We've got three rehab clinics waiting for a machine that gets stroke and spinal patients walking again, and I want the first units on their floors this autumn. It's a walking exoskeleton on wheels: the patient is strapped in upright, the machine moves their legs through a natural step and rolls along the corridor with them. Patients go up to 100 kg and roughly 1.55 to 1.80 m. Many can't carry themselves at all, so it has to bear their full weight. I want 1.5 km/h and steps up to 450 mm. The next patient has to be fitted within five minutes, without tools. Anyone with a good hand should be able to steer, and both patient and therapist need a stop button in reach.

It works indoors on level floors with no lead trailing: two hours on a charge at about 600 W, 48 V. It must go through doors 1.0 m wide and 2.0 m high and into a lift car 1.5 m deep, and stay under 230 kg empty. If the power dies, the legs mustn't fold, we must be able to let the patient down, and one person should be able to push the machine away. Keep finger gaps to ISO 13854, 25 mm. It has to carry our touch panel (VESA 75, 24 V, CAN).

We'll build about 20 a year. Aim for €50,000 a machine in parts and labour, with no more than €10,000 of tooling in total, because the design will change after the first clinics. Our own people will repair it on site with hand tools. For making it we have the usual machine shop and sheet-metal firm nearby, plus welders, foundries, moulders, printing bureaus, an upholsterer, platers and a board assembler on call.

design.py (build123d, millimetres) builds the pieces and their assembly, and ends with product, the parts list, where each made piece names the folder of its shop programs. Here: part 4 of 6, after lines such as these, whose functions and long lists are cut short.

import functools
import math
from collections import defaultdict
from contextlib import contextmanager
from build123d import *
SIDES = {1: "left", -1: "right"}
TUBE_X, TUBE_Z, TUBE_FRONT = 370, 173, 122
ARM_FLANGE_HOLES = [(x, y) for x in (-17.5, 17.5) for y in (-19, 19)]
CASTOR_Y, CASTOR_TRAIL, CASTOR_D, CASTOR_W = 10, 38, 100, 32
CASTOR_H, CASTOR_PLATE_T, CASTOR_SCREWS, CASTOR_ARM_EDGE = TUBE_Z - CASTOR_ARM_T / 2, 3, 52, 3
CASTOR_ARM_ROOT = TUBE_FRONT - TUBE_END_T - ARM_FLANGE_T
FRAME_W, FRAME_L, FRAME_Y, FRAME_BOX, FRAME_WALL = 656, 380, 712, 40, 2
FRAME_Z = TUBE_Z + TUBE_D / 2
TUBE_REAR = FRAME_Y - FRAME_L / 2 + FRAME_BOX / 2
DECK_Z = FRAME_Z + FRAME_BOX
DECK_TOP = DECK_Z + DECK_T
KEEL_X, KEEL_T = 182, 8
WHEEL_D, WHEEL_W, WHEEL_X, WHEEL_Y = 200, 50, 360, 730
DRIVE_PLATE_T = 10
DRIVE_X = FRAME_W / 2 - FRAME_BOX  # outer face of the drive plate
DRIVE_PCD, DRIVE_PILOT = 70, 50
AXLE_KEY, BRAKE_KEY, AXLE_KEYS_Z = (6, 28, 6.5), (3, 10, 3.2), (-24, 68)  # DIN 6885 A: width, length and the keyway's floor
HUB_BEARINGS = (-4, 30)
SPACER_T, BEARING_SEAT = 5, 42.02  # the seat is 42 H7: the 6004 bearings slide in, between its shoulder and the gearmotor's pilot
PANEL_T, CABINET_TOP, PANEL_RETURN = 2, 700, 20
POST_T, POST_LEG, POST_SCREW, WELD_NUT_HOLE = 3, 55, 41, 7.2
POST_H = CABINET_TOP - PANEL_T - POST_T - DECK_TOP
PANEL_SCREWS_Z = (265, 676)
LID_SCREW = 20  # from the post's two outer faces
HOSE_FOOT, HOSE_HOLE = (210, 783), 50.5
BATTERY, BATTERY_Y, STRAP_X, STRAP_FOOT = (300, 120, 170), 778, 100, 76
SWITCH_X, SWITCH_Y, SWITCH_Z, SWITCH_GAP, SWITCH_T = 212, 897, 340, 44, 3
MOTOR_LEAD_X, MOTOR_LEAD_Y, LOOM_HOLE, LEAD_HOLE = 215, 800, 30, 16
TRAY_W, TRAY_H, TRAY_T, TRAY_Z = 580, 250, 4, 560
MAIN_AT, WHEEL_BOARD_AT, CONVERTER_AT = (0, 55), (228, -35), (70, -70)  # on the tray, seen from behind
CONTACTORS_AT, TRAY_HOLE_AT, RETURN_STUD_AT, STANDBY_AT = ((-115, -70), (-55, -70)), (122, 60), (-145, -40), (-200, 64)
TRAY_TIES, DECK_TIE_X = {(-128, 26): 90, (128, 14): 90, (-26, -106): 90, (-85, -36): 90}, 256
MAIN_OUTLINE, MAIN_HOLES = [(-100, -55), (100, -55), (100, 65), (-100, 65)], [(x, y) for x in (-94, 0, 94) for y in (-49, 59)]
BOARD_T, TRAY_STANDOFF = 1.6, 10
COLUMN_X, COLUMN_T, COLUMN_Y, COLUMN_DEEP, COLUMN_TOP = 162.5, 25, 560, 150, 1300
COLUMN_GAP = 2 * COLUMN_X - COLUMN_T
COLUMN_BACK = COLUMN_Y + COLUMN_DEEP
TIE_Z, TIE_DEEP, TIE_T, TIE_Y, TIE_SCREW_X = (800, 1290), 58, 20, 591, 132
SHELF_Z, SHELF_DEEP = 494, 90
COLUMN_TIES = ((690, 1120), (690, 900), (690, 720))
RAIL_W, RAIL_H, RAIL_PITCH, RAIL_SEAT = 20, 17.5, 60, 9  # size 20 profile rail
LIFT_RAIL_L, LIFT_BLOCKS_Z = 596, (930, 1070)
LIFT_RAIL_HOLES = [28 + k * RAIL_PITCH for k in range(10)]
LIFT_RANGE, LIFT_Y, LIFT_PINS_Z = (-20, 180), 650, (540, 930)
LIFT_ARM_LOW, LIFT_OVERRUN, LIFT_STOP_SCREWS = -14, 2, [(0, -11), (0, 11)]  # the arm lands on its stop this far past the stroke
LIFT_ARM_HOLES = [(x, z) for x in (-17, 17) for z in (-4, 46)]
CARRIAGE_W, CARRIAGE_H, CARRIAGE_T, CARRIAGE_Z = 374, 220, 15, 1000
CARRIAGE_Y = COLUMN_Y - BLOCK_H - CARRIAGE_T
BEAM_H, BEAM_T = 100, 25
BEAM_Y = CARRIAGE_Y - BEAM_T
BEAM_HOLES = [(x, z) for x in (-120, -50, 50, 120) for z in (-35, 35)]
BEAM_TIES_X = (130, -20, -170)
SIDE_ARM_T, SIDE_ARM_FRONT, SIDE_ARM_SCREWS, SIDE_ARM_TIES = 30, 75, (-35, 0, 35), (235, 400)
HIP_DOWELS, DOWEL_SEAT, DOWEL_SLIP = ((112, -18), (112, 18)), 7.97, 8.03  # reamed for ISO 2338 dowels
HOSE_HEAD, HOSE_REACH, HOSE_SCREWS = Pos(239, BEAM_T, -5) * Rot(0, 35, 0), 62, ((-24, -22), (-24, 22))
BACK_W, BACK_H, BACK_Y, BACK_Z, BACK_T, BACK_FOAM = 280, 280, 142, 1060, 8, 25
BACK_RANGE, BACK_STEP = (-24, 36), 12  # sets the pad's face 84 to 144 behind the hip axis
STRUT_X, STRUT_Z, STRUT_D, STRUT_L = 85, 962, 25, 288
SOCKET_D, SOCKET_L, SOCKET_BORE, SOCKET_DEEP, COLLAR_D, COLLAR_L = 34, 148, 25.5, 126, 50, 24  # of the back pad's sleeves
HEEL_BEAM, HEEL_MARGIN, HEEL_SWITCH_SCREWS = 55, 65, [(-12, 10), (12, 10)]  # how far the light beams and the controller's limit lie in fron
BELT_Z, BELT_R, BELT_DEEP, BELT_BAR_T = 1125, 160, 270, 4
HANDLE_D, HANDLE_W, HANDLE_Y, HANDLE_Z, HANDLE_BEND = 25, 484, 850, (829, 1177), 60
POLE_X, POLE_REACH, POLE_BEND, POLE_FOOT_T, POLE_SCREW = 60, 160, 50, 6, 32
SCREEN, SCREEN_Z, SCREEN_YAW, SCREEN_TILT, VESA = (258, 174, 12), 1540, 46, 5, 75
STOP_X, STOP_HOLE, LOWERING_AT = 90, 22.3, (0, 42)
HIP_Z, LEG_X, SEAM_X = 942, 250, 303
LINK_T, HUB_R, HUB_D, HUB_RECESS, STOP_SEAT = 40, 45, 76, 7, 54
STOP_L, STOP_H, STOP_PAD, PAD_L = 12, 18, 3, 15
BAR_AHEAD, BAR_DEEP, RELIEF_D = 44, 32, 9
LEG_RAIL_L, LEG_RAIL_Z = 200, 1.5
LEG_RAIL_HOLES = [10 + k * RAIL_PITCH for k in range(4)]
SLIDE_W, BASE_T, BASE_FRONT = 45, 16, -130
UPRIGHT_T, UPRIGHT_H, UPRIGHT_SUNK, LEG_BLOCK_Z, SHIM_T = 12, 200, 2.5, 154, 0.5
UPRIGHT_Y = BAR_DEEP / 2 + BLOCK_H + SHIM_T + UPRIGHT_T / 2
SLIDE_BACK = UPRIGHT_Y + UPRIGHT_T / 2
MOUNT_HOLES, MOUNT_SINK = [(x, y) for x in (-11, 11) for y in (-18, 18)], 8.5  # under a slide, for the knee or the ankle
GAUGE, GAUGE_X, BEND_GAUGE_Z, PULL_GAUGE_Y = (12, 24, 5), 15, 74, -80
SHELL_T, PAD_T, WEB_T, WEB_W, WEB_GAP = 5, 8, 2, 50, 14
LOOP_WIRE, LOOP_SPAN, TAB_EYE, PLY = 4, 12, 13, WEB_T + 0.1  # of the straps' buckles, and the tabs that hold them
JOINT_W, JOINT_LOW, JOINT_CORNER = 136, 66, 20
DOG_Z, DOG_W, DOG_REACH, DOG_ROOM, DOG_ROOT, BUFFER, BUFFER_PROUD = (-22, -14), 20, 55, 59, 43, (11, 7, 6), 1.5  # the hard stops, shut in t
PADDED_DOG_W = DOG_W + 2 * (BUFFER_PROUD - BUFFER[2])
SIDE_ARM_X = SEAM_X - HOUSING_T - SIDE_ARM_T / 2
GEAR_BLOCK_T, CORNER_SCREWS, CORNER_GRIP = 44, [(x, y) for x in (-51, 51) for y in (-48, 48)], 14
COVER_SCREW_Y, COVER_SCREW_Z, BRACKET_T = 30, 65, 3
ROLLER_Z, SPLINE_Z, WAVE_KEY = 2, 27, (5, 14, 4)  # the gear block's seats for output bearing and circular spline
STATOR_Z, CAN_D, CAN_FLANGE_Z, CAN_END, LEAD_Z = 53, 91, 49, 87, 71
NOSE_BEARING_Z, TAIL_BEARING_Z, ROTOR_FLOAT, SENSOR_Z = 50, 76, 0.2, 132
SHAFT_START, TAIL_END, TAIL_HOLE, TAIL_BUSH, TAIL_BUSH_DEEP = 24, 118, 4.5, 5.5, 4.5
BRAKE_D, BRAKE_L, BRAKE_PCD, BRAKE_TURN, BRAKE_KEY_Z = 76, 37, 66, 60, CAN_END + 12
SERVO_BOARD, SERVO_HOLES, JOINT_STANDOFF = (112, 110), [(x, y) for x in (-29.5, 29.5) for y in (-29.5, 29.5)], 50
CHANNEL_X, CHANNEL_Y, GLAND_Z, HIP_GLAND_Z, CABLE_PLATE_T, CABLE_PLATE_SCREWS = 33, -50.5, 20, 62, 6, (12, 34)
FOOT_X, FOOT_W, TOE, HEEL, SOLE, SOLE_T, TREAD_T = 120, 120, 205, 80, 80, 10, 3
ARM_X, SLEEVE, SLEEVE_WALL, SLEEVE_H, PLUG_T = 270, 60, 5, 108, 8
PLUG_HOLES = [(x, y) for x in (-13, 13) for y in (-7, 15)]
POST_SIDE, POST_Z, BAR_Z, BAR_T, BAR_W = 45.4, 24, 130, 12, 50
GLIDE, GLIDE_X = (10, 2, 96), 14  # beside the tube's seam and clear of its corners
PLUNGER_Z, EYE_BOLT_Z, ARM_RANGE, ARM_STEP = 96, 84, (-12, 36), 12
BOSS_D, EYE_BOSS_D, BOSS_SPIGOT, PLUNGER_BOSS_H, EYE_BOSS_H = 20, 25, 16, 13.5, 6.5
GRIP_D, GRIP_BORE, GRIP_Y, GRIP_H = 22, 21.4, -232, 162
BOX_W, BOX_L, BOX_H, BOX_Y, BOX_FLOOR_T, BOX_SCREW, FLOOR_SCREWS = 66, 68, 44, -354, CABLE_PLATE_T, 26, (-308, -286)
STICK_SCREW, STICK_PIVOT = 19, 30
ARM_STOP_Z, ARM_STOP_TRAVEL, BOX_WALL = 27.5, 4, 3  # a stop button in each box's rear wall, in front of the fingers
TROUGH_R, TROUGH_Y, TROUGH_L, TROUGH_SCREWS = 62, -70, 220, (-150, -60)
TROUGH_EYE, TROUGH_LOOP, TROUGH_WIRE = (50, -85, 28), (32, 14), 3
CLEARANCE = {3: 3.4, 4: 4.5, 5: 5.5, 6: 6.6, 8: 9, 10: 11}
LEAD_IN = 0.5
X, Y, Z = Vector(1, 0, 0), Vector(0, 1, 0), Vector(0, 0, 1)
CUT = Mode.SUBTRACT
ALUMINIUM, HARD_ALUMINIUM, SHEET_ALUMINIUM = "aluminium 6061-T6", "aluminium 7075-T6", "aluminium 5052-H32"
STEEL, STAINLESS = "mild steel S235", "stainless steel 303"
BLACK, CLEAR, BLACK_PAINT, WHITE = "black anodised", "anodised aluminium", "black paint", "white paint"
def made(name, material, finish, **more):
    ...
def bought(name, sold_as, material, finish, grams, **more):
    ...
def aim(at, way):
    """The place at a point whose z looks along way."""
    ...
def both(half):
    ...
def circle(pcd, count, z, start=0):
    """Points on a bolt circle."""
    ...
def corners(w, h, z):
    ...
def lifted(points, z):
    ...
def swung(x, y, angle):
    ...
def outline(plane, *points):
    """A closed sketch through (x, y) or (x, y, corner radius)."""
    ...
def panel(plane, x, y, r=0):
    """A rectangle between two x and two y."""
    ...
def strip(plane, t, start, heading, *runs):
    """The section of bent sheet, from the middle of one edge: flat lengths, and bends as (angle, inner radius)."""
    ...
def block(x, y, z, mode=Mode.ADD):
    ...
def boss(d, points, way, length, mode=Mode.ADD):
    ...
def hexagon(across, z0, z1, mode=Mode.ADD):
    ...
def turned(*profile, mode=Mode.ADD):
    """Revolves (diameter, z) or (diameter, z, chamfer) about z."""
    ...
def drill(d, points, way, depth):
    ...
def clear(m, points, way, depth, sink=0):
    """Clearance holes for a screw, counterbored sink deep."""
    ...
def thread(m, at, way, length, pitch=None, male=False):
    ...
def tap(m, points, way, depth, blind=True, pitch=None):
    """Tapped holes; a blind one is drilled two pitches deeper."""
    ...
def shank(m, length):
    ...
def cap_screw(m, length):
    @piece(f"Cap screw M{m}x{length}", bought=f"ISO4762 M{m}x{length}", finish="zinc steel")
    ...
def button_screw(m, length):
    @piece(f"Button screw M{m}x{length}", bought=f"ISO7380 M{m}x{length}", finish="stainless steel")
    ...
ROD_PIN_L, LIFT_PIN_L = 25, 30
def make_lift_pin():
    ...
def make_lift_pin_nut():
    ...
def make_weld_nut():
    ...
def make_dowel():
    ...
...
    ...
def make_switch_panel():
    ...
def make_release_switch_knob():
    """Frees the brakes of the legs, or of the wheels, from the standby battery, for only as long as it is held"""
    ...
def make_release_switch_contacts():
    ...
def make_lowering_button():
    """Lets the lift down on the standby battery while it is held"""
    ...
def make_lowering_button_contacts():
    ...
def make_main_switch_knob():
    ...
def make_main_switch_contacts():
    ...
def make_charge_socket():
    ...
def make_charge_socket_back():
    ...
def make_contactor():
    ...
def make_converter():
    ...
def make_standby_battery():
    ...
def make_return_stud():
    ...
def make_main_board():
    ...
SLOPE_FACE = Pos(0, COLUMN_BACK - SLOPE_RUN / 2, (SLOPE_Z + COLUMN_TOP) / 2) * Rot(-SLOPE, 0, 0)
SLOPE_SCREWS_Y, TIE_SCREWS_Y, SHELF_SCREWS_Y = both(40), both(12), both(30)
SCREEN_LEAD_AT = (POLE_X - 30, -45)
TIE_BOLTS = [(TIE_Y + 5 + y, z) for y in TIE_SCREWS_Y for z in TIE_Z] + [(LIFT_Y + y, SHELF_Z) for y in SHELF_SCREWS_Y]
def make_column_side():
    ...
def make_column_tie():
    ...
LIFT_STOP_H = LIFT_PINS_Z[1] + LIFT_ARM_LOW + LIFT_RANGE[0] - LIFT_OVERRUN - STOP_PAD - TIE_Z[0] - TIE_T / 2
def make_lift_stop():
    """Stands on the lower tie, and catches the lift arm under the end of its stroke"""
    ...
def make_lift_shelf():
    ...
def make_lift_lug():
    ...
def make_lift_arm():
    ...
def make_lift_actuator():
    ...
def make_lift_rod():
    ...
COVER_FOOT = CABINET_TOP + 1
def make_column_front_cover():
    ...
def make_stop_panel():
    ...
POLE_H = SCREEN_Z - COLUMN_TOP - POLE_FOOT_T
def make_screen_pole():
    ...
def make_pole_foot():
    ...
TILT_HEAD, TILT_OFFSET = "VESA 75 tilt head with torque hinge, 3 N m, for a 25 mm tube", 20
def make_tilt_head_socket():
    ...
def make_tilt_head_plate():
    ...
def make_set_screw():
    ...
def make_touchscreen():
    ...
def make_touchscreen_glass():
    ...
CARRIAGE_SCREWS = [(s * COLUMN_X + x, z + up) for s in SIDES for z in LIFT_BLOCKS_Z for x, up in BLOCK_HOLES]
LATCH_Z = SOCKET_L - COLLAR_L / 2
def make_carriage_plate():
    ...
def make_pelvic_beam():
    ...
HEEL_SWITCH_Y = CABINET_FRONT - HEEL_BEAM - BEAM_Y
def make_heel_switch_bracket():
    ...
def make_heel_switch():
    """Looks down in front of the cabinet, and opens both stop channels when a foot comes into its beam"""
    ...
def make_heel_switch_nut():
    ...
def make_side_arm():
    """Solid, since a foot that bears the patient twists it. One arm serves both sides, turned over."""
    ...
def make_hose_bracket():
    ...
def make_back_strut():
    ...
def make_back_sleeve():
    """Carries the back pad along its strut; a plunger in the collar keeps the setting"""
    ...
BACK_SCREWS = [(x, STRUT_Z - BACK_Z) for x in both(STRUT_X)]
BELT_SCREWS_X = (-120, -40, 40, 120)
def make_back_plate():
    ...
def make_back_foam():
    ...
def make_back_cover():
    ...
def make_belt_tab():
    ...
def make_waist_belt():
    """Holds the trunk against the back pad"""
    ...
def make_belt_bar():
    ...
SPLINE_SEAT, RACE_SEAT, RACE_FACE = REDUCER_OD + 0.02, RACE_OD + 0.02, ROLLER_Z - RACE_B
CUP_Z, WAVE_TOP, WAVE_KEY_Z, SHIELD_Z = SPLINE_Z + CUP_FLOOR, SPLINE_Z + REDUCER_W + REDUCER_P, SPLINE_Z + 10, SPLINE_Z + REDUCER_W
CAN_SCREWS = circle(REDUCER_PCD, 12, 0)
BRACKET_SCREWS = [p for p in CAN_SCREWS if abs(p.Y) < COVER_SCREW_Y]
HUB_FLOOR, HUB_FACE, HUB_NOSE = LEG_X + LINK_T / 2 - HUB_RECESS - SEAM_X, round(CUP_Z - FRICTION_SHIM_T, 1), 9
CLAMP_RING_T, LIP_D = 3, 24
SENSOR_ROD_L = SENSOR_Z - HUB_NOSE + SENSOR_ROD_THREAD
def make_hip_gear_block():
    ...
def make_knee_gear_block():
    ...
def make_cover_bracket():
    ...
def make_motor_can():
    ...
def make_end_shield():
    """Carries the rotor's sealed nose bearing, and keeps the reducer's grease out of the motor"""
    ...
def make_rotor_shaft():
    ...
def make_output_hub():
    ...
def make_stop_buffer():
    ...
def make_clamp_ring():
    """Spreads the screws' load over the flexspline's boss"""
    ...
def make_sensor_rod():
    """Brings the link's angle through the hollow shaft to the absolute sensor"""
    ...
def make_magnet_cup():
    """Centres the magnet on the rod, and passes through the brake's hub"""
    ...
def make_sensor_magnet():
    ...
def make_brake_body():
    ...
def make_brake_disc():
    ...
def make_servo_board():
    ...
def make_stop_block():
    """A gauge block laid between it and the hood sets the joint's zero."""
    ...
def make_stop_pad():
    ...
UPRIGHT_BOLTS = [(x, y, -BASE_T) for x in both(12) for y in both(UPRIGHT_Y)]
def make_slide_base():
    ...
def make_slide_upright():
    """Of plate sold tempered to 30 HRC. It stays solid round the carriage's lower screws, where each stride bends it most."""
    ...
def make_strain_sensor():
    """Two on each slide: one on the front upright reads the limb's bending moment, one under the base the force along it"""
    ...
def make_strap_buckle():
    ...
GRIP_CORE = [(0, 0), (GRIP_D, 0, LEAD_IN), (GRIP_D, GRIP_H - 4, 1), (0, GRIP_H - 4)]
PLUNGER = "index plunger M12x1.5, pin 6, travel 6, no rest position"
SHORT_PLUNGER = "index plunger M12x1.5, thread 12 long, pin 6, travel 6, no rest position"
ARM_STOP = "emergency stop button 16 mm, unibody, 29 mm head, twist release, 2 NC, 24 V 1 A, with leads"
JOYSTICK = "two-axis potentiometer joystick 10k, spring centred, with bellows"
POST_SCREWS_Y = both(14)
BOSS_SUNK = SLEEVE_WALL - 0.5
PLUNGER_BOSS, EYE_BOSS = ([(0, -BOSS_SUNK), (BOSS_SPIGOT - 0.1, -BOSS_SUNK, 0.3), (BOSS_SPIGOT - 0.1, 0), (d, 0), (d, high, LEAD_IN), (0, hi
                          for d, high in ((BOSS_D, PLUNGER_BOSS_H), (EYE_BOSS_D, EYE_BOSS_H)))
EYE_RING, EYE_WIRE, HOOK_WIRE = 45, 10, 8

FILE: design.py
@made("Arm sleeve", STEEL, BLACK_PAINT)
def make_arm_sleeve():
    half = SLEEVE / 2
    with BuildPart() as sleeve:
        extrude(panel(Plane.XY.offset(PLUG_T), both(half), both(half), 2 * SLEEVE_WALL), amount=SLEEVE_H - PLUG_T)  # EN 10219 tube
        extrude(panel(Plane.XY, both(half - SLEEVE_WALL), both(half - SLEEVE_WALL), SLEEVE_WALL), amount=SLEEVE_H, mode=CUT)
        drill(BOSS_SPIGOT, [(half, 0, PLUNGER_Z)], -X, SLEEVE_WALL)
        drill(BOSS_SPIGOT, [(-half, 0, EYE_BOLT_Z)], X, SLEEVE_WALL)
    return sleeve.part


@made("Plunger boss", STEEL, BLACK_PAINT)
def make_plunger_boss():
    with BuildPart() as collar:
        turned(*PLUNGER_BOSS)
        tap(12, [(0, 0, PLUNGER_BOSS_H)], -Z, PLUNGER_BOSS_H + BOSS_SUNK, blind=False, pitch=1.5)
    return collar.part


@made("Eye boss", STEEL, BLACK_PAINT)
def make_eye_boss():
    with BuildPart() as collar:
        turned(*EYE_BOSS)
        tap(10, [(0, 0, EYE_BOSS_H)], -Z, EYE_BOSS_H + BOSS_SUNK, blind=False)
    return collar.part


@made("Sleeve foot", STEEL, BLACK_PAINT)
def make_sleeve_foot():
    with BuildPart() as foot:
        extrude(panel(Plane.XY, both(SLEEVE / 2), both(SLEEVE / 2), 2 * SLEEVE_WALL), amount=PLUG_T)
        clear(6, PLUG_HOLES, Z, PLUG_T)
    return foot.part


@made("Arm post", ALUMINIUM, BLACK)
def make_arm_post():
    half, (down, up) = POST_SIDE / 2, ARM_RANGE
    with BuildPart() as post:
        block(both(half), both(half), (POST_Z, BAR_Z))
        drill(6.5, [(half, 0, PLUNGER_Z - z) for z in range(down, up + 1, ARM_STEP)], -X, 8)
        with BuildSketch(Plane.YZ.offset(-half)):  # the eye bolt's tip ends the travel here
            with Locations((0, EYE_BOLT_Z - (up + down) / 2)):
                SlotOverall(up - down + 10, 11, rotation=90)
        extrude(amount=6, mode=CUT)
        tap(8, [(0, y, BAR_Z) for y in POST_SCREWS_Y], -Z, 15)
    return post.part


@bought("Glide strip", "composite sliding strip 10 x 2 x 96, PTFE faced", LINED, "dark grey plastic", 13)
def make_glide_strip():
    w, t, length = GLIDE
    with BuildPart() as liner:
        extrude(outline(Plane.YZ, (0, 0), (t / 2, 0), (t, t), (t, length), (0, length)), amount=w / 2, both=True)
    return liner.part


def plunger_body(length):
    with BuildPart() as body:
        turned((0, 0), *shank(12, length))
        hexagon(14, 0, 7)
        drill(6.06, [(0, 0, 7)], -Z, length + 7)
        thread(12, (0, 0, 0), -Z, length, 1.5, male=True)
    return body.part


def plunger_knob(length):
    with BuildPart() as knob:
        turned((0, -length - 6), (6, -length - 6, LEAD_IN), (6, 7.1), (14, 7.1), (14, 19), (25, 23), (25, 30.5, 2.5), (0, 31.3))
    return knob.part


@bought("Plunger body", PLUNGER, "steel", "blackened steel", 16)
def make_plunger_body():
    return plunger_body(20)


@bought("Plunger knob", PLUNGER, "steel pin with a PA6 knob", "black plastic", 16)
def make_plunger_knob():
    return plunger_knob(20)


@bought("Back plunger body", SHORT_PLUNGER, "steel", "blackened steel", 11)
def make_back_plunger_body():
    return plunger_body(12)


@bought("Back plunger knob", SHORT_PLUNGER, "steel pin with a PA6 knob", "black plastic", 14)
def make_back_plunger_knob():
    return plunger_knob(12)


@bought("Eye bolt", "eye bolt DIN580 M10, 230 kg, steel C15E", "steel", "blackened steel", 93)
def make_eye_bolt():
    with BuildPart() as bolt:
        turned((0, 8), (12, 8), (EYE_BOSS_D, 3.5), (EYE_BOSS_D, 0), *shank(10, 17))
        with Locations((0, 0, EYE_RING / 2 + 0.2)):
            Torus((EYE_RING - EYE_WIRE) / 2, EYE_WIRE / 2, rotation=(90, 0, 0))
        thread(10, (0, 0, 0), -Z, 17, male=True)
    return bolt.part


@bought("Carabiner", "oval screw-gate carabiner 8 x 70, 12 kN, for the patient's harness", "stainless steel 316", "chrome", 70)
def make_carabiner():
    with BuildPart() as hook:
        with BuildSketch(Plane.YZ, mode=Mode.PRIVATE) as oval:
            with Locations((0, -31)):
                SlotOverall(62, 34, rotation=90)
        with BuildSketch(Plane.XZ):
            Circle(HOOK_WIRE / 2)
        sweep(path=oval.sketch.wire())
        boss(12, [(0, -17, -22)], -Z, 18)  # the gate's sleeve
    return hook.part


@made("Arm bar", ALUMINIUM, BLACK)
def make_arm_bar():
    with BuildPart() as bar:
        extrude(panel(Plane.XY, both(BAR_W / 2), (BOX_Y + BOX_L / 2 + 0.5, 30), 3), amount=BAR_T)
        clear(8, [(0, y, BAR_T) for y in POST_SCREWS_Y], -Z, BAR_T, 8.2)
        clear(8, [(0, GRIP_Y)], Z, BAR_T)
        drill(4, [(x, y) for x in both(14) for y in TROUGH_SCREWS], Z, BAR_T)
        drill(8, [(x, y) for x in both(14) for y in TROUGH_SCREWS], Z, 4)
        tap(5, [(0, y, BAR_T) for y in FLOOR_SCREWS], -Z, BAR_T, blind=False)
    return bar.part


@made("Grip core", ALUMINIUM, CLEAR)
def make_grip_core():
    with BuildPart() as core:
        turned(*GRIP_CORE)  # 22 mm handlebar size
        tap(8, [(0, 0, 0)], Z, 21)
        tap(5, [(0, 0, GRIP_H - 4)], -Z, 10)
    return core.part


@bought("Grip", "rubber grip 150 long for a 22 mm bar, with end screw hole", "rubber", "black rubber", 60)
def make_grip():
    with BuildPart() as grip:
        turned((GRIP_BORE, 12), (34, 12, 1), (34, 20), (29, 26), (32, 80), (28, 135), (34, 150), (34, GRIP_H, 3), (CLEARANCE[5], GRIP_H), (CLEARANCE[5], GRIP_H - 4), (GRIP_BORE, GRIP_H - 4))
    return grip.part


TROUGH_AXIS, ARM_PAD_R, ARM_PAD_L, ARM_PAD_WRAP = TROUGH_R + 8, TROUGH_R - 4 - PAD_T, TROUGH_L - 6, 48


@made("Arm trough", "PA12", "black plastic")
def make_arm_trough():
    """A cradle for the forearm, deepest at the elbow."""
    end = TROUGH_L / 2
    with BuildPart() as trough:
        boss(2 * TROUGH_R, [(0, -end, TROUGH_AXIS)], Y, TROUGH_L)
        extrude(panel(Plane.XY, both(BAR_W / 2 - 3), (10 - end, 50), 8), amount=20)
        drill(2 * TROUGH_R - 8, [(0, -end, TROUGH_AXIS)], Y, TROUGH_L)
        extrude(outline(Plane.YZ, (-end, 0), (end, 0), (end, 72, 25), (-end, 42, 15)), amount=TROUGH_R, both=True, mode=Mode.INTERSECT)
        block(both(TROUGH_R), (-62, -34), (37, 42), CUT)  # slots for a forearm strap
        drill(2.8, [(x, y - TROUGH_Y) for x in both(14) for y in TROUGH_SCREWS], Z, 10)
        for s in SIDES:  # an open eye on each side; the strap loop snaps into the inner one
            x, y, z = s * TROUGH_EYE[0], *TROUGH_EYE[1:]
            boss(8, [(x, y - 6, z)], Y, 12)
            drill(TROUGH_WIRE + 0.1, [(x, y - 6, z)], Y, 12)
            block((x - 1.2, x + 1.2), (y - 6, y + 6), (z - 5, z), CUT)
    return trough.part


@bought("Trough loop", "welded loop for 25 mm webbing, wire 3", "stainless steel 304", "chrome", 5)
def make_trough_loop():
    with BuildPart() as loop:
        with BuildSketch(Plane.YZ, mode=Mode.PRIVATE) as frame:
            RectangleRounded(*TROUGH_LOOP, 3.5, align=(Align.CENTER, Align.MAX))
        with BuildSketch(Plane.XZ):
            Circle(TROUGH_WIRE / 2)
        sweep(path=frame.sketch.wire())
    return loop.part


@made("Arm pad", "foam", "black foam")
def make_arm_pad():
    r, wrap = ARM_PAD_R, ARM_PAD_WRAP
    x, z = swung(0, -r - PAD_T / 2, -wrap)
    with BuildPart() as pad:
        extrude(strip(Plane.XZ, PAD_T, (x, TROUGH_AXIS + z), -wrap, (2 * wrap, r)), amount=ARM_PAD_L / 2, both=True)
    return pad.part


BOX_LEAD_Y = 10


@made("Control box floor", ALUMINIUM, BLACK)
def make_control_box_floor():
    x, y, tail = BOX_W / 2, BOX_L / 2, FLOOR_SCREWS[1] + 12 - BOX_Y
    with BuildPart() as floor:
        extrude(outline(Plane.XY, (-x, -y, 4), (x, -y, 4), (x, y, 4), (18, y, 4), (18, tail, 6), (-18, tail, 6), (-18, y, 4), (-x, y, 4)), amount=-BOX_FLOOR_T)
        drill(4, corners(2 * BOX_SCREW, 2 * BOX_SCREW, 0), -Z, BOX_FLOOR_T)
        drill(LEAD_HOLE, [(0, BOX_LEAD_Y)], -Z, BOX_FLOOR_T)
        clear(5, [(0, at - BOX_Y) for at in FLOOR_SCREWS], -Z, BOX_FLOOR_T)
    return floor.part


@made("Control box", "PA12", "black plastic")
def make_control_box():
    with BuildPart() as box:
        extrude(panel(Plane.XY, both(BOX_W / 2), both(BOX_L / 2), 4), amount=BOX_H)
        fillet(box.edges().group_by(Axis.Z)[-1], 3.5)
        extrude(panel(Plane.XY, both(BOX_W / 2 - BOX_WALL), both(BOX_L / 2 - BOX_WALL), 6), amount=BOX_H - BOX_WALL, mode=CUT)
        boss(11, corners(2 * BOX_SCREW, 2 * BOX_SCREW, 0), Z, BOX_H - BOX_WALL)
        boss(10, corners(2 * STICK_SCREW, 2 * STICK_SCREW, BOX_H - BOX_WALL), -Z, 11)
        drill(2.8, corners(2 * BOX_SCREW, 2 * BOX_SCREW, 0), Z, 11)
        drill(2.8, corners(2 * STICK_SCREW, 2 * STICK_SCREW, BOX_H), -Z, 14)
        drill(35, [(0, 0, BOX_H)], -Z, BOX_WALL)
        drill(16.3, [(0, BOX_L / 2, ARM_STOP_Z)], -Y, BOX_WALL)  # IEC 60947-5-1 panel hole
    return box.part


@bought("Arm stop body", ARM_STOP, "PA6", "black plastic", 8)
def make_arm_stop_body():
    with BuildPart() as body:
        turned((0, -14), (16, -14, LEAD_IN), (16, 0), (20, 0), (20, 5, LEAD_IN), (12.2, 5), (12.2, -3), (0, -3))
        thread(16, (0, 0, 0), -Z, 10, 1, male=True)
    return body.part


@bought("Arm stop button", ARM_STOP, "PA6", "red plastic", 5)
def make_arm_stop_button():
    with BuildPart() as head:
        turned((0, 1.5), (12, 1.5), (12, 5 + ARM_STOP_TRAVEL), (29, 5 + ARM_STOP_TRAVEL, LEAD_IN), (29, 20), (0, 20))
        fillet(head.edges().group_by(Axis.Z)[-1], 5)
    return head.part


@bought("Arm stop nut", ARM_STOP, "PA6", "black plastic", 1)
def make_arm_stop_nut():
    with BuildPart() as nut:
        hexagon(19, 0, 4)
        tap(16, [(0, 0, 0)], Z, 4, blind=False, pitch=1)
    return nut.part


@bought("Joystick", JOYSTICK, "PA6", "black plastic", 70)
def make_joystick():
    with BuildPart() as body:
        extrude(panel(Plane.XY, both(25), both(25), 4), amount=8)
        extrude(panel(Plane.XY, both(21), both(21), 10), amount=14)
        turned((0, -20), (34, -20), (34, 15), (26, 18), (36, 22), (36, 24), (25, 27), (34, 30), (33, 32), (16, 38), (0, 38))
        with Locations((0, 0, STICK_PIVOT)):
            Sphere(6.1, mode=CUT)
        turned((0, STICK_PIVOT), (6.4, STICK_PIVOT), (12.4, STICK_PIVOT + 9), (0, STICK_PIVOT + 9), mode=CUT)
        drill(3.8, corners(2 * STICK_SCREW, 2 * STICK_SCREW, 0), Z, 4)
        drill(7.6, corners(2 * STICK_SCREW, 2 * STICK_SCREW, 4), Z, 10)
    return body.part


@bought("Joystick lever", JOYSTICK, "PA6", "black plastic", 12)
def make_joystick_lever():
    with BuildPart() as lever:
        Sphere(6)
        turned((0, 0), (6, 0), (6, 12), (12, 12), (13, 20), (20, 37), (19, 40, 1), (0, 40))
    return lever.part


# ======================================================================== Layout, in the order of assembly

PLACES, BODIES = defaultdict(list), defaultdict(list)
ORDER, JOINS, JOINTS, STOPS, COUPLES, SPRINGS, DRIVES, TOOLS, WHEELS = [], [], [], [], [], [], [], [], []
BENCH = [ORDER]


class Station:
    """A frame on one body, in which pieces are placed. come is the side that a piece is brought from, or its moves."""

    def __init__(self, body, frame=Location()):
        self.body, self.frame = body, frame

    def at(self, place):
        return Station(self.body, self.frame * place)

    def on(self, body):
        return Station(body, self.frame)

    def point(self, *p):
        return [round(v, 3) for v in (self.frame * Pos(Vector(*p))).position]

    def way(self, v):
        return [round(c, 6) for c in (self.frame * Pos(v)).position - self.frame.position]

    def place(self, make, place=Location()):
        PLACES[make.piece].append(self.frame * place)
        name = f"{make.piece}-{len(PLACES[make.piece])}"
        BODIES[self.body].append(name)
        return name

    def step(self, names, come=None, travel=40):
        BENCH[-1].append({"put": list(names)})
        if isinstance(come, list):
            BENCH[-1][-1]["path"] = [self.way(move) for move in come]
        elif come is not None:
            BENCH[-1][-1].update({"from": self.way(come), "travel": travel})
        return names

    def put(self, make, place=Location(), come=None, travel=40):
        return self.step([self.place(make, place)], come, travel)[0]

    def put_all(self, make, places, come, travel=40):
        return self.step([self.place(make, place) for place in places], come, travel)

    def thread_in(self, make, place):
        """A strap, led through its buckle where it lies."""
        name = self.put(make, place)
        BENCH[-1][-1]["in_place"] = "threaded"
        return name

    def screws(self, kind, m, length, points, way, sunk=12):
        """Screws whose heads bear at the points, driven along way."""
        return self.put_all(kind(m, length), [aim(p, -way) for p in points], -way, length + sunk)

    @contextmanager
    def group(self, name, come, travel=40):
        BENCH.append([])
        yield
        steps = BENCH.pop()
        BENCH[-1].append({"group": name, "steps": steps})
        self.step([f"@{name}"], come, travel)

    def joint(self, name, kind, parent, at, axis, **more):
        JOINTS.append({"name": name, "type": kind, "on": parent.body, "moves": self.body, "at": self.point(at), "axis": self.way(axis), **more})


def join(how, first, *others):
    JOINS.extend([first, other, how] for other in others)


def drive(joint, by, rated, peak, speed):
    DRIVES.append({"joint": joint, "by": list(by), "rated": rated, "peak": peak, "speed": speed, "brake": True})


def outward(s):
    """z to that side, y up."""
    return Location(Plane((0, 0, 0), x_dir=Y * s, z_dir=X * s))


def handed(s):
    return Rot(0, 0, 90 - 90 * s)


def fit_tie_mounts(station, places):
    mounts = [station.put(make_tie_mount, place, Plane(place).z_dir, 15) for place in places]
    for place in places:
        station.at(place).screws(button_screw, 4, 8, [(0, 0, 2)], -Z)
    return [(name, station.at(place)) for name, place in zip(mounts, places)]


def fit_pin(station, pin, nut, length):
    """A shoulder screw along z, with its middle at the station, and its lock nut."""
    station.put(pin, Pos(0, 0, length / 2), Z, length + 20)
    station.put(nut, aim(-Z * length / 2, -Z), -Z, 15)


ORIGIN = (0, 0, 0)
BASE, PELVIS = Station("base"), Station("pelvis")
TRAY = BASE.at(Location(Plane((0, COLUMN_BACK, TRAY_Z), x_dir=-X, z_dir=Y)))
CORNERS = [Pos(sx * FRAME_W / 2, FRAME_Y + sy * FRAME_L / 2, DECK_TOP) * Rot(0, 0, turn) for sx, sy, turn in ((-1, -1, 0), (1, -1, 90), (1, 1, 180), (-1, 1, 270))]
FITTED = {}  # what the harnesses run between


def fit_chassis():
    z = FRAME_Z + FRAME_BOX / 2
    front = BASE.put(make_cross_tube, Pos(0, TUBE_REAR, z))
    sides = [BASE.put(make_side_tube, Pos(s * (FRAME_W - FRAME_BOX) / 2, FRAME_Y, z) * Rot(0, 0, 90 * s), Z, 50) for s in SIDES]
    rear = BASE.put(make_cross_tube, Pos(0, 2 * FRAME_Y - TUBE_REAR, z) * Rot(0, 0, 180), Z, 50)
    keels = BASE.put_all(make_keel_plate, [Pos(x, TUBE_REAR, TUBE_Z) for x in both(KEEL_X)], -Z, 50)
    bow = BASE.put(make_base_tube, Pos(0, TUBE_REAR, TUBE_Z), -Y, 80)
    ends = BASE.put_all(make_tube_end, [Pos(x, TUBE_FRONT, TUBE_Z) * Rot(90, 0, 0) for x in both(TUBE_X)], -Y)
    for s, side in zip(SIDES, sides):
        join("weld", side, BASE.put(make_drive_plate, Pos(s * DRIVE_X + (s < 0) * DRIVE_PLATE_T, WHEEL_Y, WHEEL_D / 2) * outward(1), -Z, 50))
    deck = BASE.put(make_deck, Pos(0, FRAME_Y, DECK_Z), Z)
    for k, corner in enumerate(map(BASE.at, CORNERS), 1):
        with corner.group(f"post {k}", Z):
            post, cap = corner.put(make_corner_post), corner.put(make_post_cap, Pos(0, 0, POST_H), Z)
            join("weld", post, deck, cap)
            join("weld", cap, corner.put(make_weld_nut, aim((LID_SCREW, LID_SCREW, POST_H), -Z), [-Z * 5, (X + Y) * 40]))
            for x, y, way in ((POST_SCREW, POST_T, Y), (POST_T, POST_SCREW, X)):
                join("weld", post, *corner.put_all(make_weld_nut, [aim((x, y, z - DECK_TOP), way) for z in PANEL_SCREWS_Z], way, 60))
    join("weld", front, *sides, *keels, deck, bow)
    join("weld", rear, *sides, *keels, deck)
    join("weld", bow, *keels, *ends)
    join("weld", deck, *sides, *keels)


def fit_castor(s):
    side, root = SIDES[s], BASE.at(Pos(s * TUBE_X, CASTOR_ARM_ROOT, TUBE_Z))
    with root.group(f"{side} castor arm", -Y, 30):
        join("weld", root.put(make_castor_flange, Rot(-90, 0, 0)), root.put(make_castor_arm, come=-Y))
    root.screws(button_screw, 6, 20, [(x, 0, z) for x, z in ARM_FLANGE_HOLES], Y)
    head = BASE.at(Pos(s * TUBE_X, CASTOR_Y, CASTOR_H))
    fork, wheel = head.on(f"{side} castor"), head.on(f"{side} castor wheel")
    *_, tyre = head.step([head.place(make_castor_head), fork.place(make_castor_hood), fork.place(make_castor_fork), fork.place(make_castor_axle, aim(CASTOR_AXLE, X)),
                          wheel.place(make_castor_wheel)], -Z, 20)
    for k in SIDES:
        head.put_all(button_screw(6, 12), [aim((k * CASTOR_SCREWS / 2, y, -CASTOR_PLATE_T), -Z) for y in both(CASTOR_SCREWS / 2)], [-Z * 13, X * k * 60])
    fork.joint(f"{side} swivel", "hinge", BASE, ORIGIN, Z)
    wheel.joint(wheel.body, "hinge", fork, CASTOR_AXLE, X)
    WHEELS.append([wheel.body, tyre])


def fit_bearing(inner, outer, z, come, travel):
    return inner.step([inner.place(make_bearing_6004_inner, Pos(0, 0, z)), outer.place(make_bearing_6004_outer, Pos(0, 0, z))], come, travel)


def fit_wheel(s):
    side, hub = SIDES[s], BASE.at(Pos(s * DRIVE_X, WHEEL_Y, WHEEL_D / 2) * outward(s) * handed(s))
    wheel = hub.on(f"{side} wheel")
    with hub.group(f"{side} hub", Z, 60):
        axle = wheel.put(make_axle)
        races = [fit_bearing(wheel, hub, z, come, 65) for z, come in zip(HUB_BEARINGS, (-Z, Z))]
        hub.put(make_hub_housing, come=Z, travel=100)
        wheel.put(make_spacer_ring, Pos(0, 0, WHEEL_IN - SPACER_T), Z, 50)
        wheel.put_all(make_axle_key, [Pos(0, 0, z) for z in AXLE_KEYS_Z], X, 10)
    join("press", axle, *[inner for inner, _ in races])
    motor = hub.step([hub.place(make_gearmotor), wheel.place(make_gearmotor_output)], -Z, 42)
    hub.screws(cap_screw, 6, 30, circle(DRIVE_PCD, 4, 10, 45), -Z)
    _, tyre = wheel.step([wheel.place(make_wheel_centre), wheel.place(make_wheel_tyre)], Z, 60)
    wheel.put(make_end_washer, Pos(0, 0, WHEEL_HUB_END), Z)
    join("glue", axle, *wheel.screws(button_screw, 8, 16, [(0, 0, WHEEL_HUB_END + 2)], -Z))
    wheel.joint(wheel.body, "hinge", BASE, ORIGIN, Z * s)
    drive(wheel.body, motor, 32, 64, 360)
    WHEELS.append([wheel.body, tyre])
    FITTED["gearmotor", s] = (motor[0], hub)


def fit_column():
    def bolt_across(heights):
        for s in SIDES:
            BASE.screws(cap_screw, 8, 40, [(s * (COLUMN_X + COLUMN_T / 2), y, z) for y, z in TIE_BOLTS if z in heights], X * -s)
    low, high = (Pos(0, LIFT_Y, z) for z in LIFT_PINS_Z)
    BASE.put_all(make_column_side, [Pos(x, COLUMN_Y, DECK_TOP) for x in both(COLUMN_X)], Z)
    BASE.screws(cap_screw, 10, 30, lifted(COLUMN_BOLTS, DECK_Z), Z, 110)
    with BASE.group("lift drive", Y, 130):
        BASE.put(make_lift_shelf, Pos(0, LIFT_Y, SHELF_Z))
        BASE.put(make_lift_lug, low, Z)
        BASE.screws(cap_screw, 6, 30, [(0, LIFT_Y + y, SHELF_Z - TIE_T / 2) for y in both(17)], Z)
        actuator = BASE.step([BASE.place(make_lift_actuator, low), PELVIS.place(make_lift_rod, high)], Z)
        fit_pin(BASE.at(low * outward(1)), make_lift_pin, make_lift_pin_nut, LIFT_PIN_L)
    bolt_across([SHELF_Z])
    lid = BASE.at(Pos(0, FRAME_Y, CABINET_TOP - PANEL_T))
    lid.put(make_lid, come=Y, travel=200)
    lid.screws(button_screw, 5, 10, LID_SCREWS, -Z)
    FITTED["hose foot"] = fit_hose_end(BASE.at(Pos(*HOSE_FOOT, CABINET_TOP)), PANEL_T)
    tie = BASE.at(Pos(0, TIE_Y, TIE_Z[0]))
    with tie.group("lower tie", -Y, 70):
        tie.put(make_column_tie)
        post = tie.put(make_lift_stop, Pos(0, 0, TIE_T / 2), Z)
        tie.screws(cap_screw, 6, 30, lifted(LIFT_STOP_SCREWS, -TIE_T / 2), Z)
        join("glue", post, tie.put(make_stop_pad, Pos(0, 0, TIE_T / 2 + LIFT_STOP_H) * Rot(0, 0, 90), Z, 10))
    BASE.put(make_column_tie, Pos(0, TIE_Y, TIE_Z[1]), -Y, 70)
    bolt_across(TIE_Z)
    FITTED["column ties"] = fit_tie_mounts(BASE, [Pos(-COLUMN_GAP / 2, y, z) * outward(1) for y, z in COLUMN_TIES])
    BASE.put(make_column_front_cover, Pos(0, COLUMN_Y, COVER_FOOT), -Y)
    BASE.screws(button_screw, 4, 8, [(x, COLUMN_Y, z) for x in both(TIE_SCREW_X) for z in TIE_Z], Y)
    for x in both(COLUMN_X):
        guide = BASE.at(Pos(x, COLUMN_Y, COLUMN_TOP - LIFT_RAIL_L) * Rot(90, 0, 0))
        guide.put(make_lift_rail, come=Z)
        guide.screws(cap_screw, 5, 20, [(0, y, RAIL_SEAT) for y in LIFT_RAIL_HOLES], -Z)
        for z in LIFT_BLOCKS_Z:
            PELVIS.put(make_lift_rail_carriage, Pos(x, COLUMN_Y, z) * Rot(90, 0, 0), Z, COLUMN_TOP - z + 45)
    PELVIS.joint("lift", "slide", BASE, (0, COLUMN_Y, CARRIAGE_Z), Z, range=LIFT_RANGE)
    drive("lift", actuator, 3000, 3900, 5)  # the peak at its driver's limit of 2.9 A


def fit_hose_end(station, wall):
    fitting = station.put(make_hose_fitting, come=Z, travel=20)
    station.put(make_hose_nut, Pos(0, 0, -wall - 7), -Z, 15)
    return (fitting, station)


def fit_board(station, make, holes):
    """A board on the tray's standoffs."""
    station.put_all(make_short_standoff, [Pos(p) for p in lifted(holes, TRAY_T)], Z, 10)
    board = station.at(Pos(0, 0, TRAY_T + TRAY_STANDOFF))
    name = board.put(make, come=Z)
    board.screws(button_screw, 3, 6, lifted(holes, BOARD_T), -Z)
    return (name, board)


def fit_panel_device(station, front, back):
    station.put(front, come=Z, travel=20)
    return (station.put(back, come=-Z, travel=16), station)


def fit_supply():
    BASE.put(make_battery, Pos(0, BATTERY_Y, DECK_TOP), Y, 180)
    BASE.put_all(make_battery_strap, [Pos(x, BATTERY_Y, DECK_TOP) for x in both(STRAP_X)], Z, 175)
    BASE.screws(button_screw, 5, 10, lifted(STRAP_BOLTS, DECK_TOP + PANEL_T), -Z)
    for s in SIDES:
        chock = BASE.at(Pos(s * BATTERY[0] / 2, CHOCK_Y, DECK_TOP) * handed(s))
        chock.put(make_battery_chock, come=X)
        chock.screws(button_screw, 5, 10, lifted(CHOCK_BOLTS, PANEL_T), -Z)
    BASE.put_all(make_deck_grommet, [Pos(x, MOTOR_LEAD_Y, DECK_TOP) for x in both(MOTOR_LEAD_X)], Z, 15)
    FITTED["deck ties"] = fit_tie_mounts(BASE, [Pos(s * DECK_TIE_X, MOTOR_LEAD_Y, DECK_TOP) * Rot(0, 0, 90) for s in SIDES])
    switches = BASE.at(Pos(SWITCH_X, SWITCH_Y, DECK_TOP))
    switches.put(make_switch_panel, come=Y)
    switches.screws(button_screw, 5, 10, lifted(SWITCH_BOLTS, SWITCH_T), -Z)
    for name, x, front, back in (("switch", SWITCH_GAP / 2, make_main_switch_knob, make_main_switch_contacts), ("charge", -SWITCH_GAP / 2, make_charge_socket, make_charge_socket_back)):
        FITTED[name] = fit_panel_device(switches.at(Pos(x, 0, SWITCH_Z - DECK_TOP) * Rot(90, 180, 0)), front, back)


def fit_controls():
    with TRAY.group("tray", [Z * 10, X * FRAME_W]):
        TRAY.put(make_tray)
        TRAY.put(make_tray_grommet, Pos(*TRAY_HOLE_AT, TRAY_T), Z, 15)
        FITTED["main board"] = fit_board(TRAY.at(Pos(*MAIN_AT)), make_main_board, MAIN_HOLES)
        for s in SIDES:
            FITTED["wheel board", s] = fit_board(TRAY.at(Pos(-s * WHEEL_BOARD_AT[0], WHEEL_BOARD_AT[1]) * Rot(0, 0, 180)), make_servo_board, SERVO_HOLES)
        TRAY.put(make_converter, Pos(*CONVERTER_AT, TRAY_T), Z)
        TRAY.put(make_standby_battery, Pos(*STANDBY_AT, TRAY_T), Z)
        TRAY.put(make_return_stud, Pos(*RETURN_STUD_AT, TRAY_T), Z)
        TRAY.put_all(make_contactor, [Pos(*at, TRAY_T) for at in CONTACTORS_AT], Z)
        TRAY.screws(button_screw, 4, 8, lifted(UNIT_SCREWS, TRAY_T + 3), -Z)
        FITTED["tray ties"] = fit_tie_mounts(TRAY, [Pos(*at, TRAY_T) * Rot(0, 0, turn) for at, turn in TRAY_TIES.items()])
    TRAY.screws(button_screw, 5, 10, TRAY_SCREWS, -Z)
    slope = BASE.at(SLOPE_FACE)
    with slope.group("stop panel", Z, 60):
        slope.put(make_stop_panel)
        slope.put(make_panel_grommet, Pos(*SCREEN_LEAD_AT, PANEL_T), Z, 15)
        FITTED["release"] = fit_panel_device(slope.at(Pos(0, 0, PANEL_T)), make_release_switch_knob, make_release_switch_contacts)
        FITTED["lowering"] = fit_panel_device(slope.at(Pos(*LOWERING_AT, PANEL_T)), make_lowering_button, make_lowering_button_contacts)
        for s in SIDES:
            button = slope.at(Pos(s * STOP_X, 0, PANEL_T))
            head = button.on(f"{SIDES[s]} stop")
            latch = button.step([button.place(make_estop_body), head.place(make_estop_head)], Z, 20)
            button.put(make_estop_nut, come=-Z, travel=16)
            FITTED["stop", s] = (button.put(make_estop_contacts, come=-Z, travel=16), button)
            head.joint(head.body, "slide", BASE, (0, 0, ESTOP_RISE), -Z, range=(0, ESTOP_TRAVEL), holds_by=latch)
    slope.screws(button_screw, 4, 8, [(x, y, PANEL_T) for x in both(COLUMN_X) for y in SLOPE_SCREWS_Y], -Z)


def fit_screen():
    foot = BASE.at(Pos(POLE_X, TIE_Y, COLUMN_TOP))
    pole = foot.at(Pos(0, 0, POLE_FOOT_T) * Rot(0, 0, SCREEN_YAW))
    with foot.group("screen pole", Z, 20):
        join("weld", foot.put(make_pole_foot), pole.put(make_screen_pole, come=Z))
    foot.screws(button_screw, 6, 20, [(x, 0, POLE_FOOT_T) for x in both(POLE_SCREW)], -Z)
    head = pole.at(Pos(0, -POLE_REACH - TILT_OFFSET, POLE_H))
    screen = head.on("screen").at(Rot(-SCREEN_TILT, 0, 0))
    hinge = head.step([head.place(make_tilt_head_socket), screen.place(make_tilt_head_plate)], -Y)
    head.put(make_set_screw, Pos(0, 37, HANDLE_D / 2 + 8), Z, 12)
    back = Pos(0, -TILT_OFFSET - 3, 0)
    join("glue", *screen.step([screen.place(make_touchscreen, back), screen.place(make_touchscreen_glass, back)], -Y))
    screen.screws(button_screw, 4, 8, [(p.X, -TILT_OFFSET, p.Y) for p in corners(VESA, VESA, 0)], -Y)
    screen.joint("screen tilt", "hinge", BASE, ORIGIN, X, range=(-15, 15), holds_by=hinge)
    FITTED["pole"], FITTED["screen"] = pole, screen.at(back)


def fit_strap(station, make, make_tab, bow, r):
    """bow is the centre of the strap's curve of radius r, with x toward the buckle."""
    buckle = station.put(make_strap_buckle, bow * Pos(math.sqrt((r + WEB_T + LOOP_WIRE / 2) ** 2 - (LOOP_SPAN / 2) ** 2), 0))
    tab = station.thread_in(make_tab, bow)
    join("linked", tab, buckle)
    join("sew", tab, station.thread_in(make, Location()))

def fit_pelvis():
    with PELVIS.group("carriage", -Y, 150):
        PELVIS.put(make_carriage_plate, Pos(0, CARRIAGE_Y, CARRIAGE_Z))
        PELVIS.put(make_lift_arm, Pos(0, LIFT_Y, LIFT_PINS_Z[1]), Y)
        PELVIS.screws(cap_screw, 8, 20, [(x, CARRIAGE_Y + 8.5, LIFT_PINS_Z[1] + z) for x, z in LIFT_ARM_HOLES], Y)
    PELVIS.screws(cap_screw, 5, 12, [(x, CARRIAGE_Y + 8.5, z) for x, z in CARRIAGE_SCREWS], Y)
    fit_pin(PELVIS.at(aim((0, LIFT_Y, LIFT_PINS_Z[1]), X)), make_lift_pin, make_lift_pin_nut, LIFT_PIN_L)
    beam = PELVIS.at(Pos(0, BEAM_Y, HIP_Z))
    with PELVIS.group("pelvic frame", -Y, 120):
        beam.put(make_pelvic_beam)
        struts = beam.put_all(make_back_strut, [Location(Plane((s * STRUT_X, 0, STRUT_Z - HIP_Z), x_dir=X * -s, z_dir=-Y)) for s in SIDES], -Y)
        beam.screws(cap_screw, 8, 40, [(x, BEAM_T, STRUT_Z - HIP_Z) for x in both(STRUT_X)], -Y)
        for s in SIDES:
            arm = PELVIS.at(Pos(s * SIDE_ARM_X, 0, HIP_Z) * Rot(0, 90 + 90 * s, 0))
            join("press", arm.put(make_side_arm, come=-Y), *arm.put_all(make_dowel, [aim((11 - SIDE_ARM_T / 2, y, z), -X) for y, z in HIP_DOWELS], -X, 15))
            FITTED["arm ties", s] = fit_tie_mounts(arm, [Pos(SIDE_ARM_T / 2, y, 0) * Rot(0, 90, 0) for y in SIDE_ARM_TIES])
        beam.screws(cap_screw, 10, 45, [(x, BEAM_T, z) for x in both(SIDE_ARM_X) for z in SIDE_ARM_SCREWS], -Y)
        FITTED["beam ties"] = fit_tie_mounts(beam, [Pos(x, BEAM_T / 2 - 2, BEAM_H / 2) * Rot(0, 0, 90) for x in BEAM_TIES_X])
        bracket = beam.at(HOSE_HEAD)
        bracket.put(make_hose_bracket, come=Y)
        bracket.screws(button_screw, 5, 10, [(x, POST_T, z) for x, z in HOSE_SCREWS], -Y)
        FITTED["hose head"] = fit_hose_end(bracket.at(aim((0, HOSE_REACH, 0), X)), POST_T)
    beam.screws(cap_screw, 8, 40, [(x, 0, z) for x, z in BEAM_HOLES], Y)
    for s, side in SIDES.items():
        bracket = beam.at(Pos(s * FOOT_X, 0, -BEAM_H / 2))
        eye = bracket.at(Pos(0, HEEL_SWITCH_Y, 0))
        with bracket.group(f"{side} heel switch", -Z, 60):
            bracket.put(make_heel_switch_bracket)
            FITTED["heel switch", s] = (eye.put(make_heel_switch, come=Z, travel=20), eye)
            eye.put(make_heel_switch_nut, aim(-Z * BRACKET_T, -Z), -Z, 15)
        bracket.screws(button_screw, 4, 12, lifted(HEEL_SWITCH_SCREWS, -BRACKET_T), Z)
    fit_back_pad(struts)


def fit_back_pad(struts):
    pad, pulled, pins = PELVIS.on("back pad"), {}, []
    for (s, side), strut in zip(SIDES.items(), struts):
        sleeve = pad.at(Location(Plane((s * STRUT_X, BACK_Y, STRUT_Z), x_dir=X * s, z_dir=Y)))
        sleeve.put(make_back_sleeve, come=-Z, travel=SOCKET_DEEP)
        stop, = sleeve.screws(cap_screw, 5, 16, [(-COLLAR_D / 2, 0, LATCH_Z)], X)
        latch = sleeve.at(aim((COLLAR_D / 2, 0, LATCH_Z), X))
        knob = latch.on(f"{side} back plunger")
        body, pin = latch.step([latch.place(make_back_plunger_body), knob.place(make_back_plunger_knob)], Z, 20)
        knob.joint(knob.body, "slide", pad, ORIGIN, Z, range=(0, 6), holds_by=[body, pin])
        STOPS.extend({"joint": pad.body, "at": at, "between": [stop, strut]} for at in BACK_RANGE)
        pulled[knob.body] = 6
        pins.append(pin)
    back = pad.at(Pos(0, BACK_Y, BACK_Z) * Rot(90, 0, 0))
    plate = back.put(make_back_plate, come=Z)
    back.screws(button_screw, 8, 20, lifted(BACK_SCREWS, BACK_T), -Z)
    join("glue", plate, back.put(make_back_foam, Pos(0, 0, BACK_T), Z), back.put(make_back_cover, come=Z))
    waist = pad.at(Pos(0, BACK_Y, BELT_Z) * Rot(0, 0, 90))
    with waist.group("waist belt", Z, 120):
        fit_strap(waist, make_waist_belt, make_belt_tab, Pos(BELT_R - BELT_DEEP, 0) * Rot(0, 0, 180), BELT_R)
    waist.put(make_belt_bar, Pos(WEB_T, 0, 0), X)
    waist.screws(button_screw, 6, 12, [(WEB_T + BELT_BAR_T, y, 0) for y in BELT_SCREWS_X], -X)
    pad.joint(pad.body, "slide", PELVIS, (0, BACK_Y + LATCH_Z, STRUT_Z), Y, range=BACK_RANGE, after=pulled, holds_by=[pins[0], struts[0]])


HIP_GEAR = (HIP_RATIO, make_hip_gear_block, make_hip_reducer_housing, make_hip_reducer_output, make_hip_reducer_input)
KNEE_GEAR = (KNEE_RATIO, make_knee_gear_block, make_knee_reducer_housing, make_knee_reducer_output, make_knee_reducer_input)


def build_joint_unit(name, unit, housing, gear, output, clock):
    """Builds a hip or knee on the bench. output is the same frame, turned with the link; clock turns the hub in it."""
    rotor = unit.on(f"{name} rotor")
    ratio, case, spline, cup, cam = gear
    gears = unit.put(case)
    unit.step([unit.place(make_output_bearing_outer, Pos(0, 0, ROLLER_Z)), output.place(make_output_bearing_inner, Pos(0, 0, ROLLER_Z))], -Z)
    unit.screws(cap_screw, 5, 20, circle(RACE_PCO, 8, RACE_FACE + RACE_SINK, RACE_TURN), Z)
    dogs = output.at(clock)
    with dogs.group(f"{name} hub", -Z):
        hub = dogs.put(make_output_hub)
        join("press", hub, dogs.put(make_clocking_dowel, Pos(-RACE_PCI / 2, 0, HUB_FLOOR - 6), -Z, 15))
        for k in SIDES:
            join("glue", hub, dogs.put(make_stop_buffer, Pos(-DOG_ROOT - BUFFER[0] / 2, k * PADDED_DOG_W / 2, sum(DOG_Z) / 2) * Rot(-90 * k, 0, 0), Y * k, 10))
    output.put(make_friction_shim, Pos(0, 0, HUB_FACE), Z, 50)
    _, flange = unit.step([unit.place(spline, Pos(0, 0, SPLINE_Z)), output.place(cup, Pos(0, 0, SPLINE_Z))], Z, 50)
    output.put(make_clamp_ring, Pos(0, 0, CUP_Z + REDUCER_BOSS_T), Z)
    output.screws(cap_screw, 5, 20, circle(REDUCER_BPCD, 8, CUP_Z + REDUCER_BOSS_T + CLAMP_RING_T), -Z, 25)
    unit.put(housing, come=-Z)
    unit.screws(cap_screw, 6, 25, lifted(CORNER_SCREWS, CORNER_GRIP), -Z, GEAR_BLOCK_T)
    with rotor.group(f"{name} shaft", Z):
        shaft = rotor.put(make_rotor_shaft)
        join("press", shaft, rotor.put(make_sensor_bush, Pos(0, 0, TAIL_END - TAIL_BUSH_DEEP), Z, 15))
        magnets = rotor.put(make_motor_rotor, Pos(0, 0, STATOR_Z), -Z, 50)
        for inner, outer, z, come in ((make_bearing_6903_inner, make_bearing_6903_outer, NOSE_BEARING_Z, -Z), (make_bearing_6902_inner, make_bearing_6902_outer, TAIL_BEARING_Z, Z)):
            join("press", shaft, unit.step([rotor.place(inner, Pos(0, 0, z)), unit.place(outer, Pos(0, 0, z))], come, 50)[0])
        unit.put(make_end_shield, come=-Z)
        rotor.put(make_wave_key, Pos(0, 0, WAVE_KEY_Z), [X * 4, -Z * 30])
        wave = rotor.put(cam, Pos(0, 0, SPLINE_Z), -Z)
        rotor.put(make_circlip, Pos(0, 0, SPLINE_Z - CLIP_T), -Z, 10)
        rotor.put(make_brake_key, Pos(0, 0, BRAKE_KEY_Z), X, 10)
    with unit.group(f"{name} stator", Z, 80):
        can = unit.put(make_motor_can)
        stator, _, leads = unit.step([unit.place(make, Pos(0, 0, STATOR_Z) * Rot(0, 0, -100)) for make in (make_motor_stack, make_motor_windings, make_motor_leads)], -Z, 50)
    unit.put_all(make_cover_bracket, [handed(s) for s in SIDES], Z)
    unit.screws(cap_screw, 5, 35, [p + Z * (CAN_FLANGE_Z + BRACKET_T * (p in BRACKET_SCREWS)) for p in CAN_SCREWS], -Z)
    brake, _ = unit.step([unit.place(make_brake_body, Pos(0, 0, CAN_END)), rotor.place(make_brake_disc, Pos(0, 0, CAN_END))], Z, 55)
    join("glue", can, *unit.screws(cap_screw, 4, 45, circle(BRAKE_PCD, 3, CAN_END + BRAKE_L, BRAKE_TURN), -Z))
    unit.put_all(make_long_standoff, [Pos(p) for p in lifted(SERVO_HOLES, CAN_END)], Z)
    join("glue", shaft, magnets)
    join("glue", can, stator)
    rotor.joint(rotor.body, "hinge", unit, ORIGIN, Z)
    COUPLES.append({"follows": rotor.body, "drive": name, "ratio": -ratio, "between": [wave, flange], "unit": True})
    rated, peak = (min(most[ratio], round(torque * ratio * REDUCER_YIELD)) for most, torque in ((REDUCER_RATED, MOTOR_RATED), (REDUCER_PEAK, MOTOR_PEAK)))
    drive(name, (stator, magnets), rated, peak, 6 * MOTOR_RPM / ratio)
    FITTED[name] = dict(unit=unit, leads=leads, brake=brake, block=gears, hub=hub)


def fit_cable_plate(name, make, s, entries):
    """entries: name, piece, and its place behind the axis and out from the seam."""
    unit = FITTED[name]["unit"]
    under = -JOINT_LOW - CABLE_PLATE_T
    unit.put(make, Pos(0, under + (s > 0) * CABLE_PLATE_T, 0) * handed(s), -Y)
    unit.screws(button_screw, 4, 12, [(0, under, z) for z in CABLE_PLATE_SCREWS], Y)
    for entry, fitting, behind, z in entries:
        mouth = unit.at(aim((s * behind, under, z), -Y))
        FITTED[name][entry] = (mouth.put(fitting, come=Z, travel=10), mouth)


def fit_link(name, station, output, slide, make, out):
    """Hangs a link on its output hub, with the rails and carriages of its slide. Sensor rod and board follow from outside."""
    with output.group(station.body, -Z, 70):
        station.put(make)
        for turn in (Pos(0, -BAR_DEEP / 2, LEG_RAIL_Z) * Rot(90, 0, 0), Pos(0, BAR_DEEP / 2, LEG_RAIL_Z + LEG_RAIL_L) * Rot(-90, 0, 0)):
            guide = slide.on(station.body).at(Pos(0, 0, out) * turn)
            guide.put(make_leg_rail, come=Z, travel=10)
            guide.screws(cap_screw, 5, 20, [(0, y, RAIL_SEAT) for y in LEG_RAIL_HOLES], -Z)
        slide.put_all(make_leg_rail_carriage, [Pos(0, -k * BAR_DEEP / 2, LEG_BLOCK_Z) * Rot(90 * k, 0, 0) for k in SIDES], -Z, LEG_RAIL_L)
        station.put(make_stop_block, Pos(0, -STOP_SEAT, -STOP_H / 2), -Y, 15)
        station.screws(cap_screw, 8, 16, [(0, 6.5 - STOP_SEAT - STOP_L, -STOP_H / 2)], Y)
    output.screws(cap_screw, 5, 65, circle(RACE_PCI, 8, HUB_FLOOR - LINK_T + 2 * HUB_RECESS, RACE_TURN), Z)
    with output.group(f"{name} sensor rod", Z, SENSOR_ROD_L + 10):
        rod = output.put(make_sensor_rod, Pos(0, 0, SENSOR_Z - SENSOR_ROD_L))
        holder = output.put(make_magnet_cup, Pos(0, 0, SENSOR_Z), Z)
        join("glue", rod, FITTED[name]["hub"], holder)
        join("glue", holder, output.put(make_sensor_magnet, Pos(0, 0, SENSOR_Z), Z))
    board = FITTED[name]["unit"].at(Pos(0, 0, CAN_END + JOINT_STANDOFF + BOARD_T) * Rot(0, 180, 0))
    FITTED[name]["board"] = (board.put(make_servo_board, come=-Z), board)
    board.screws(button_screw, 3, 6, SERVO_HOLES, Z)


def build_slide(s, slide, mount_y):
    """Bolts a slide's base and uprights, with their strain sensors, on top of the knee or ankle that lies on the bench."""
    bend, pull = slide.at(Pos(s * GAUGE_X, -SLIDE_BACK, BEND_GAUGE_Z) * Rot(90, 0, 0)), slide.at(Pos(s * GAUGE_X, PULL_GAUGE_Y, -BASE_T) * Rot(0, 180, 0))
    with slide.group(f"{slide.body} frame", Z, 20):
        base = slide.put(make_slide_base)
        uprights = slide.put_all(make_slide_upright, [handed(k) * Pos(0, UPRIGHT_Y, 0) for k in SIDES], Z)
        slide.screws(cap_screw, 6, 20, lifted(UPRIGHT_BOLTS, 7 - BASE_T), Z)
        FITTED[slide.body] = {"uprights": uprights}
        for name, gauge, member in (("bend", bend, uprights[1]), ("pull", pull, base)):
            sensor = gauge.put(make_strain_sensor, come=Z, travel=10)
            join("glue", member, sensor)
            FITTED[slide.body][name] = (sensor, gauge)
    slide.screws(cap_screw, 8, 20, [(x, mount_y + y, -MOUNT_SINK) for x, y in MOUNT_HOLES], -Z)
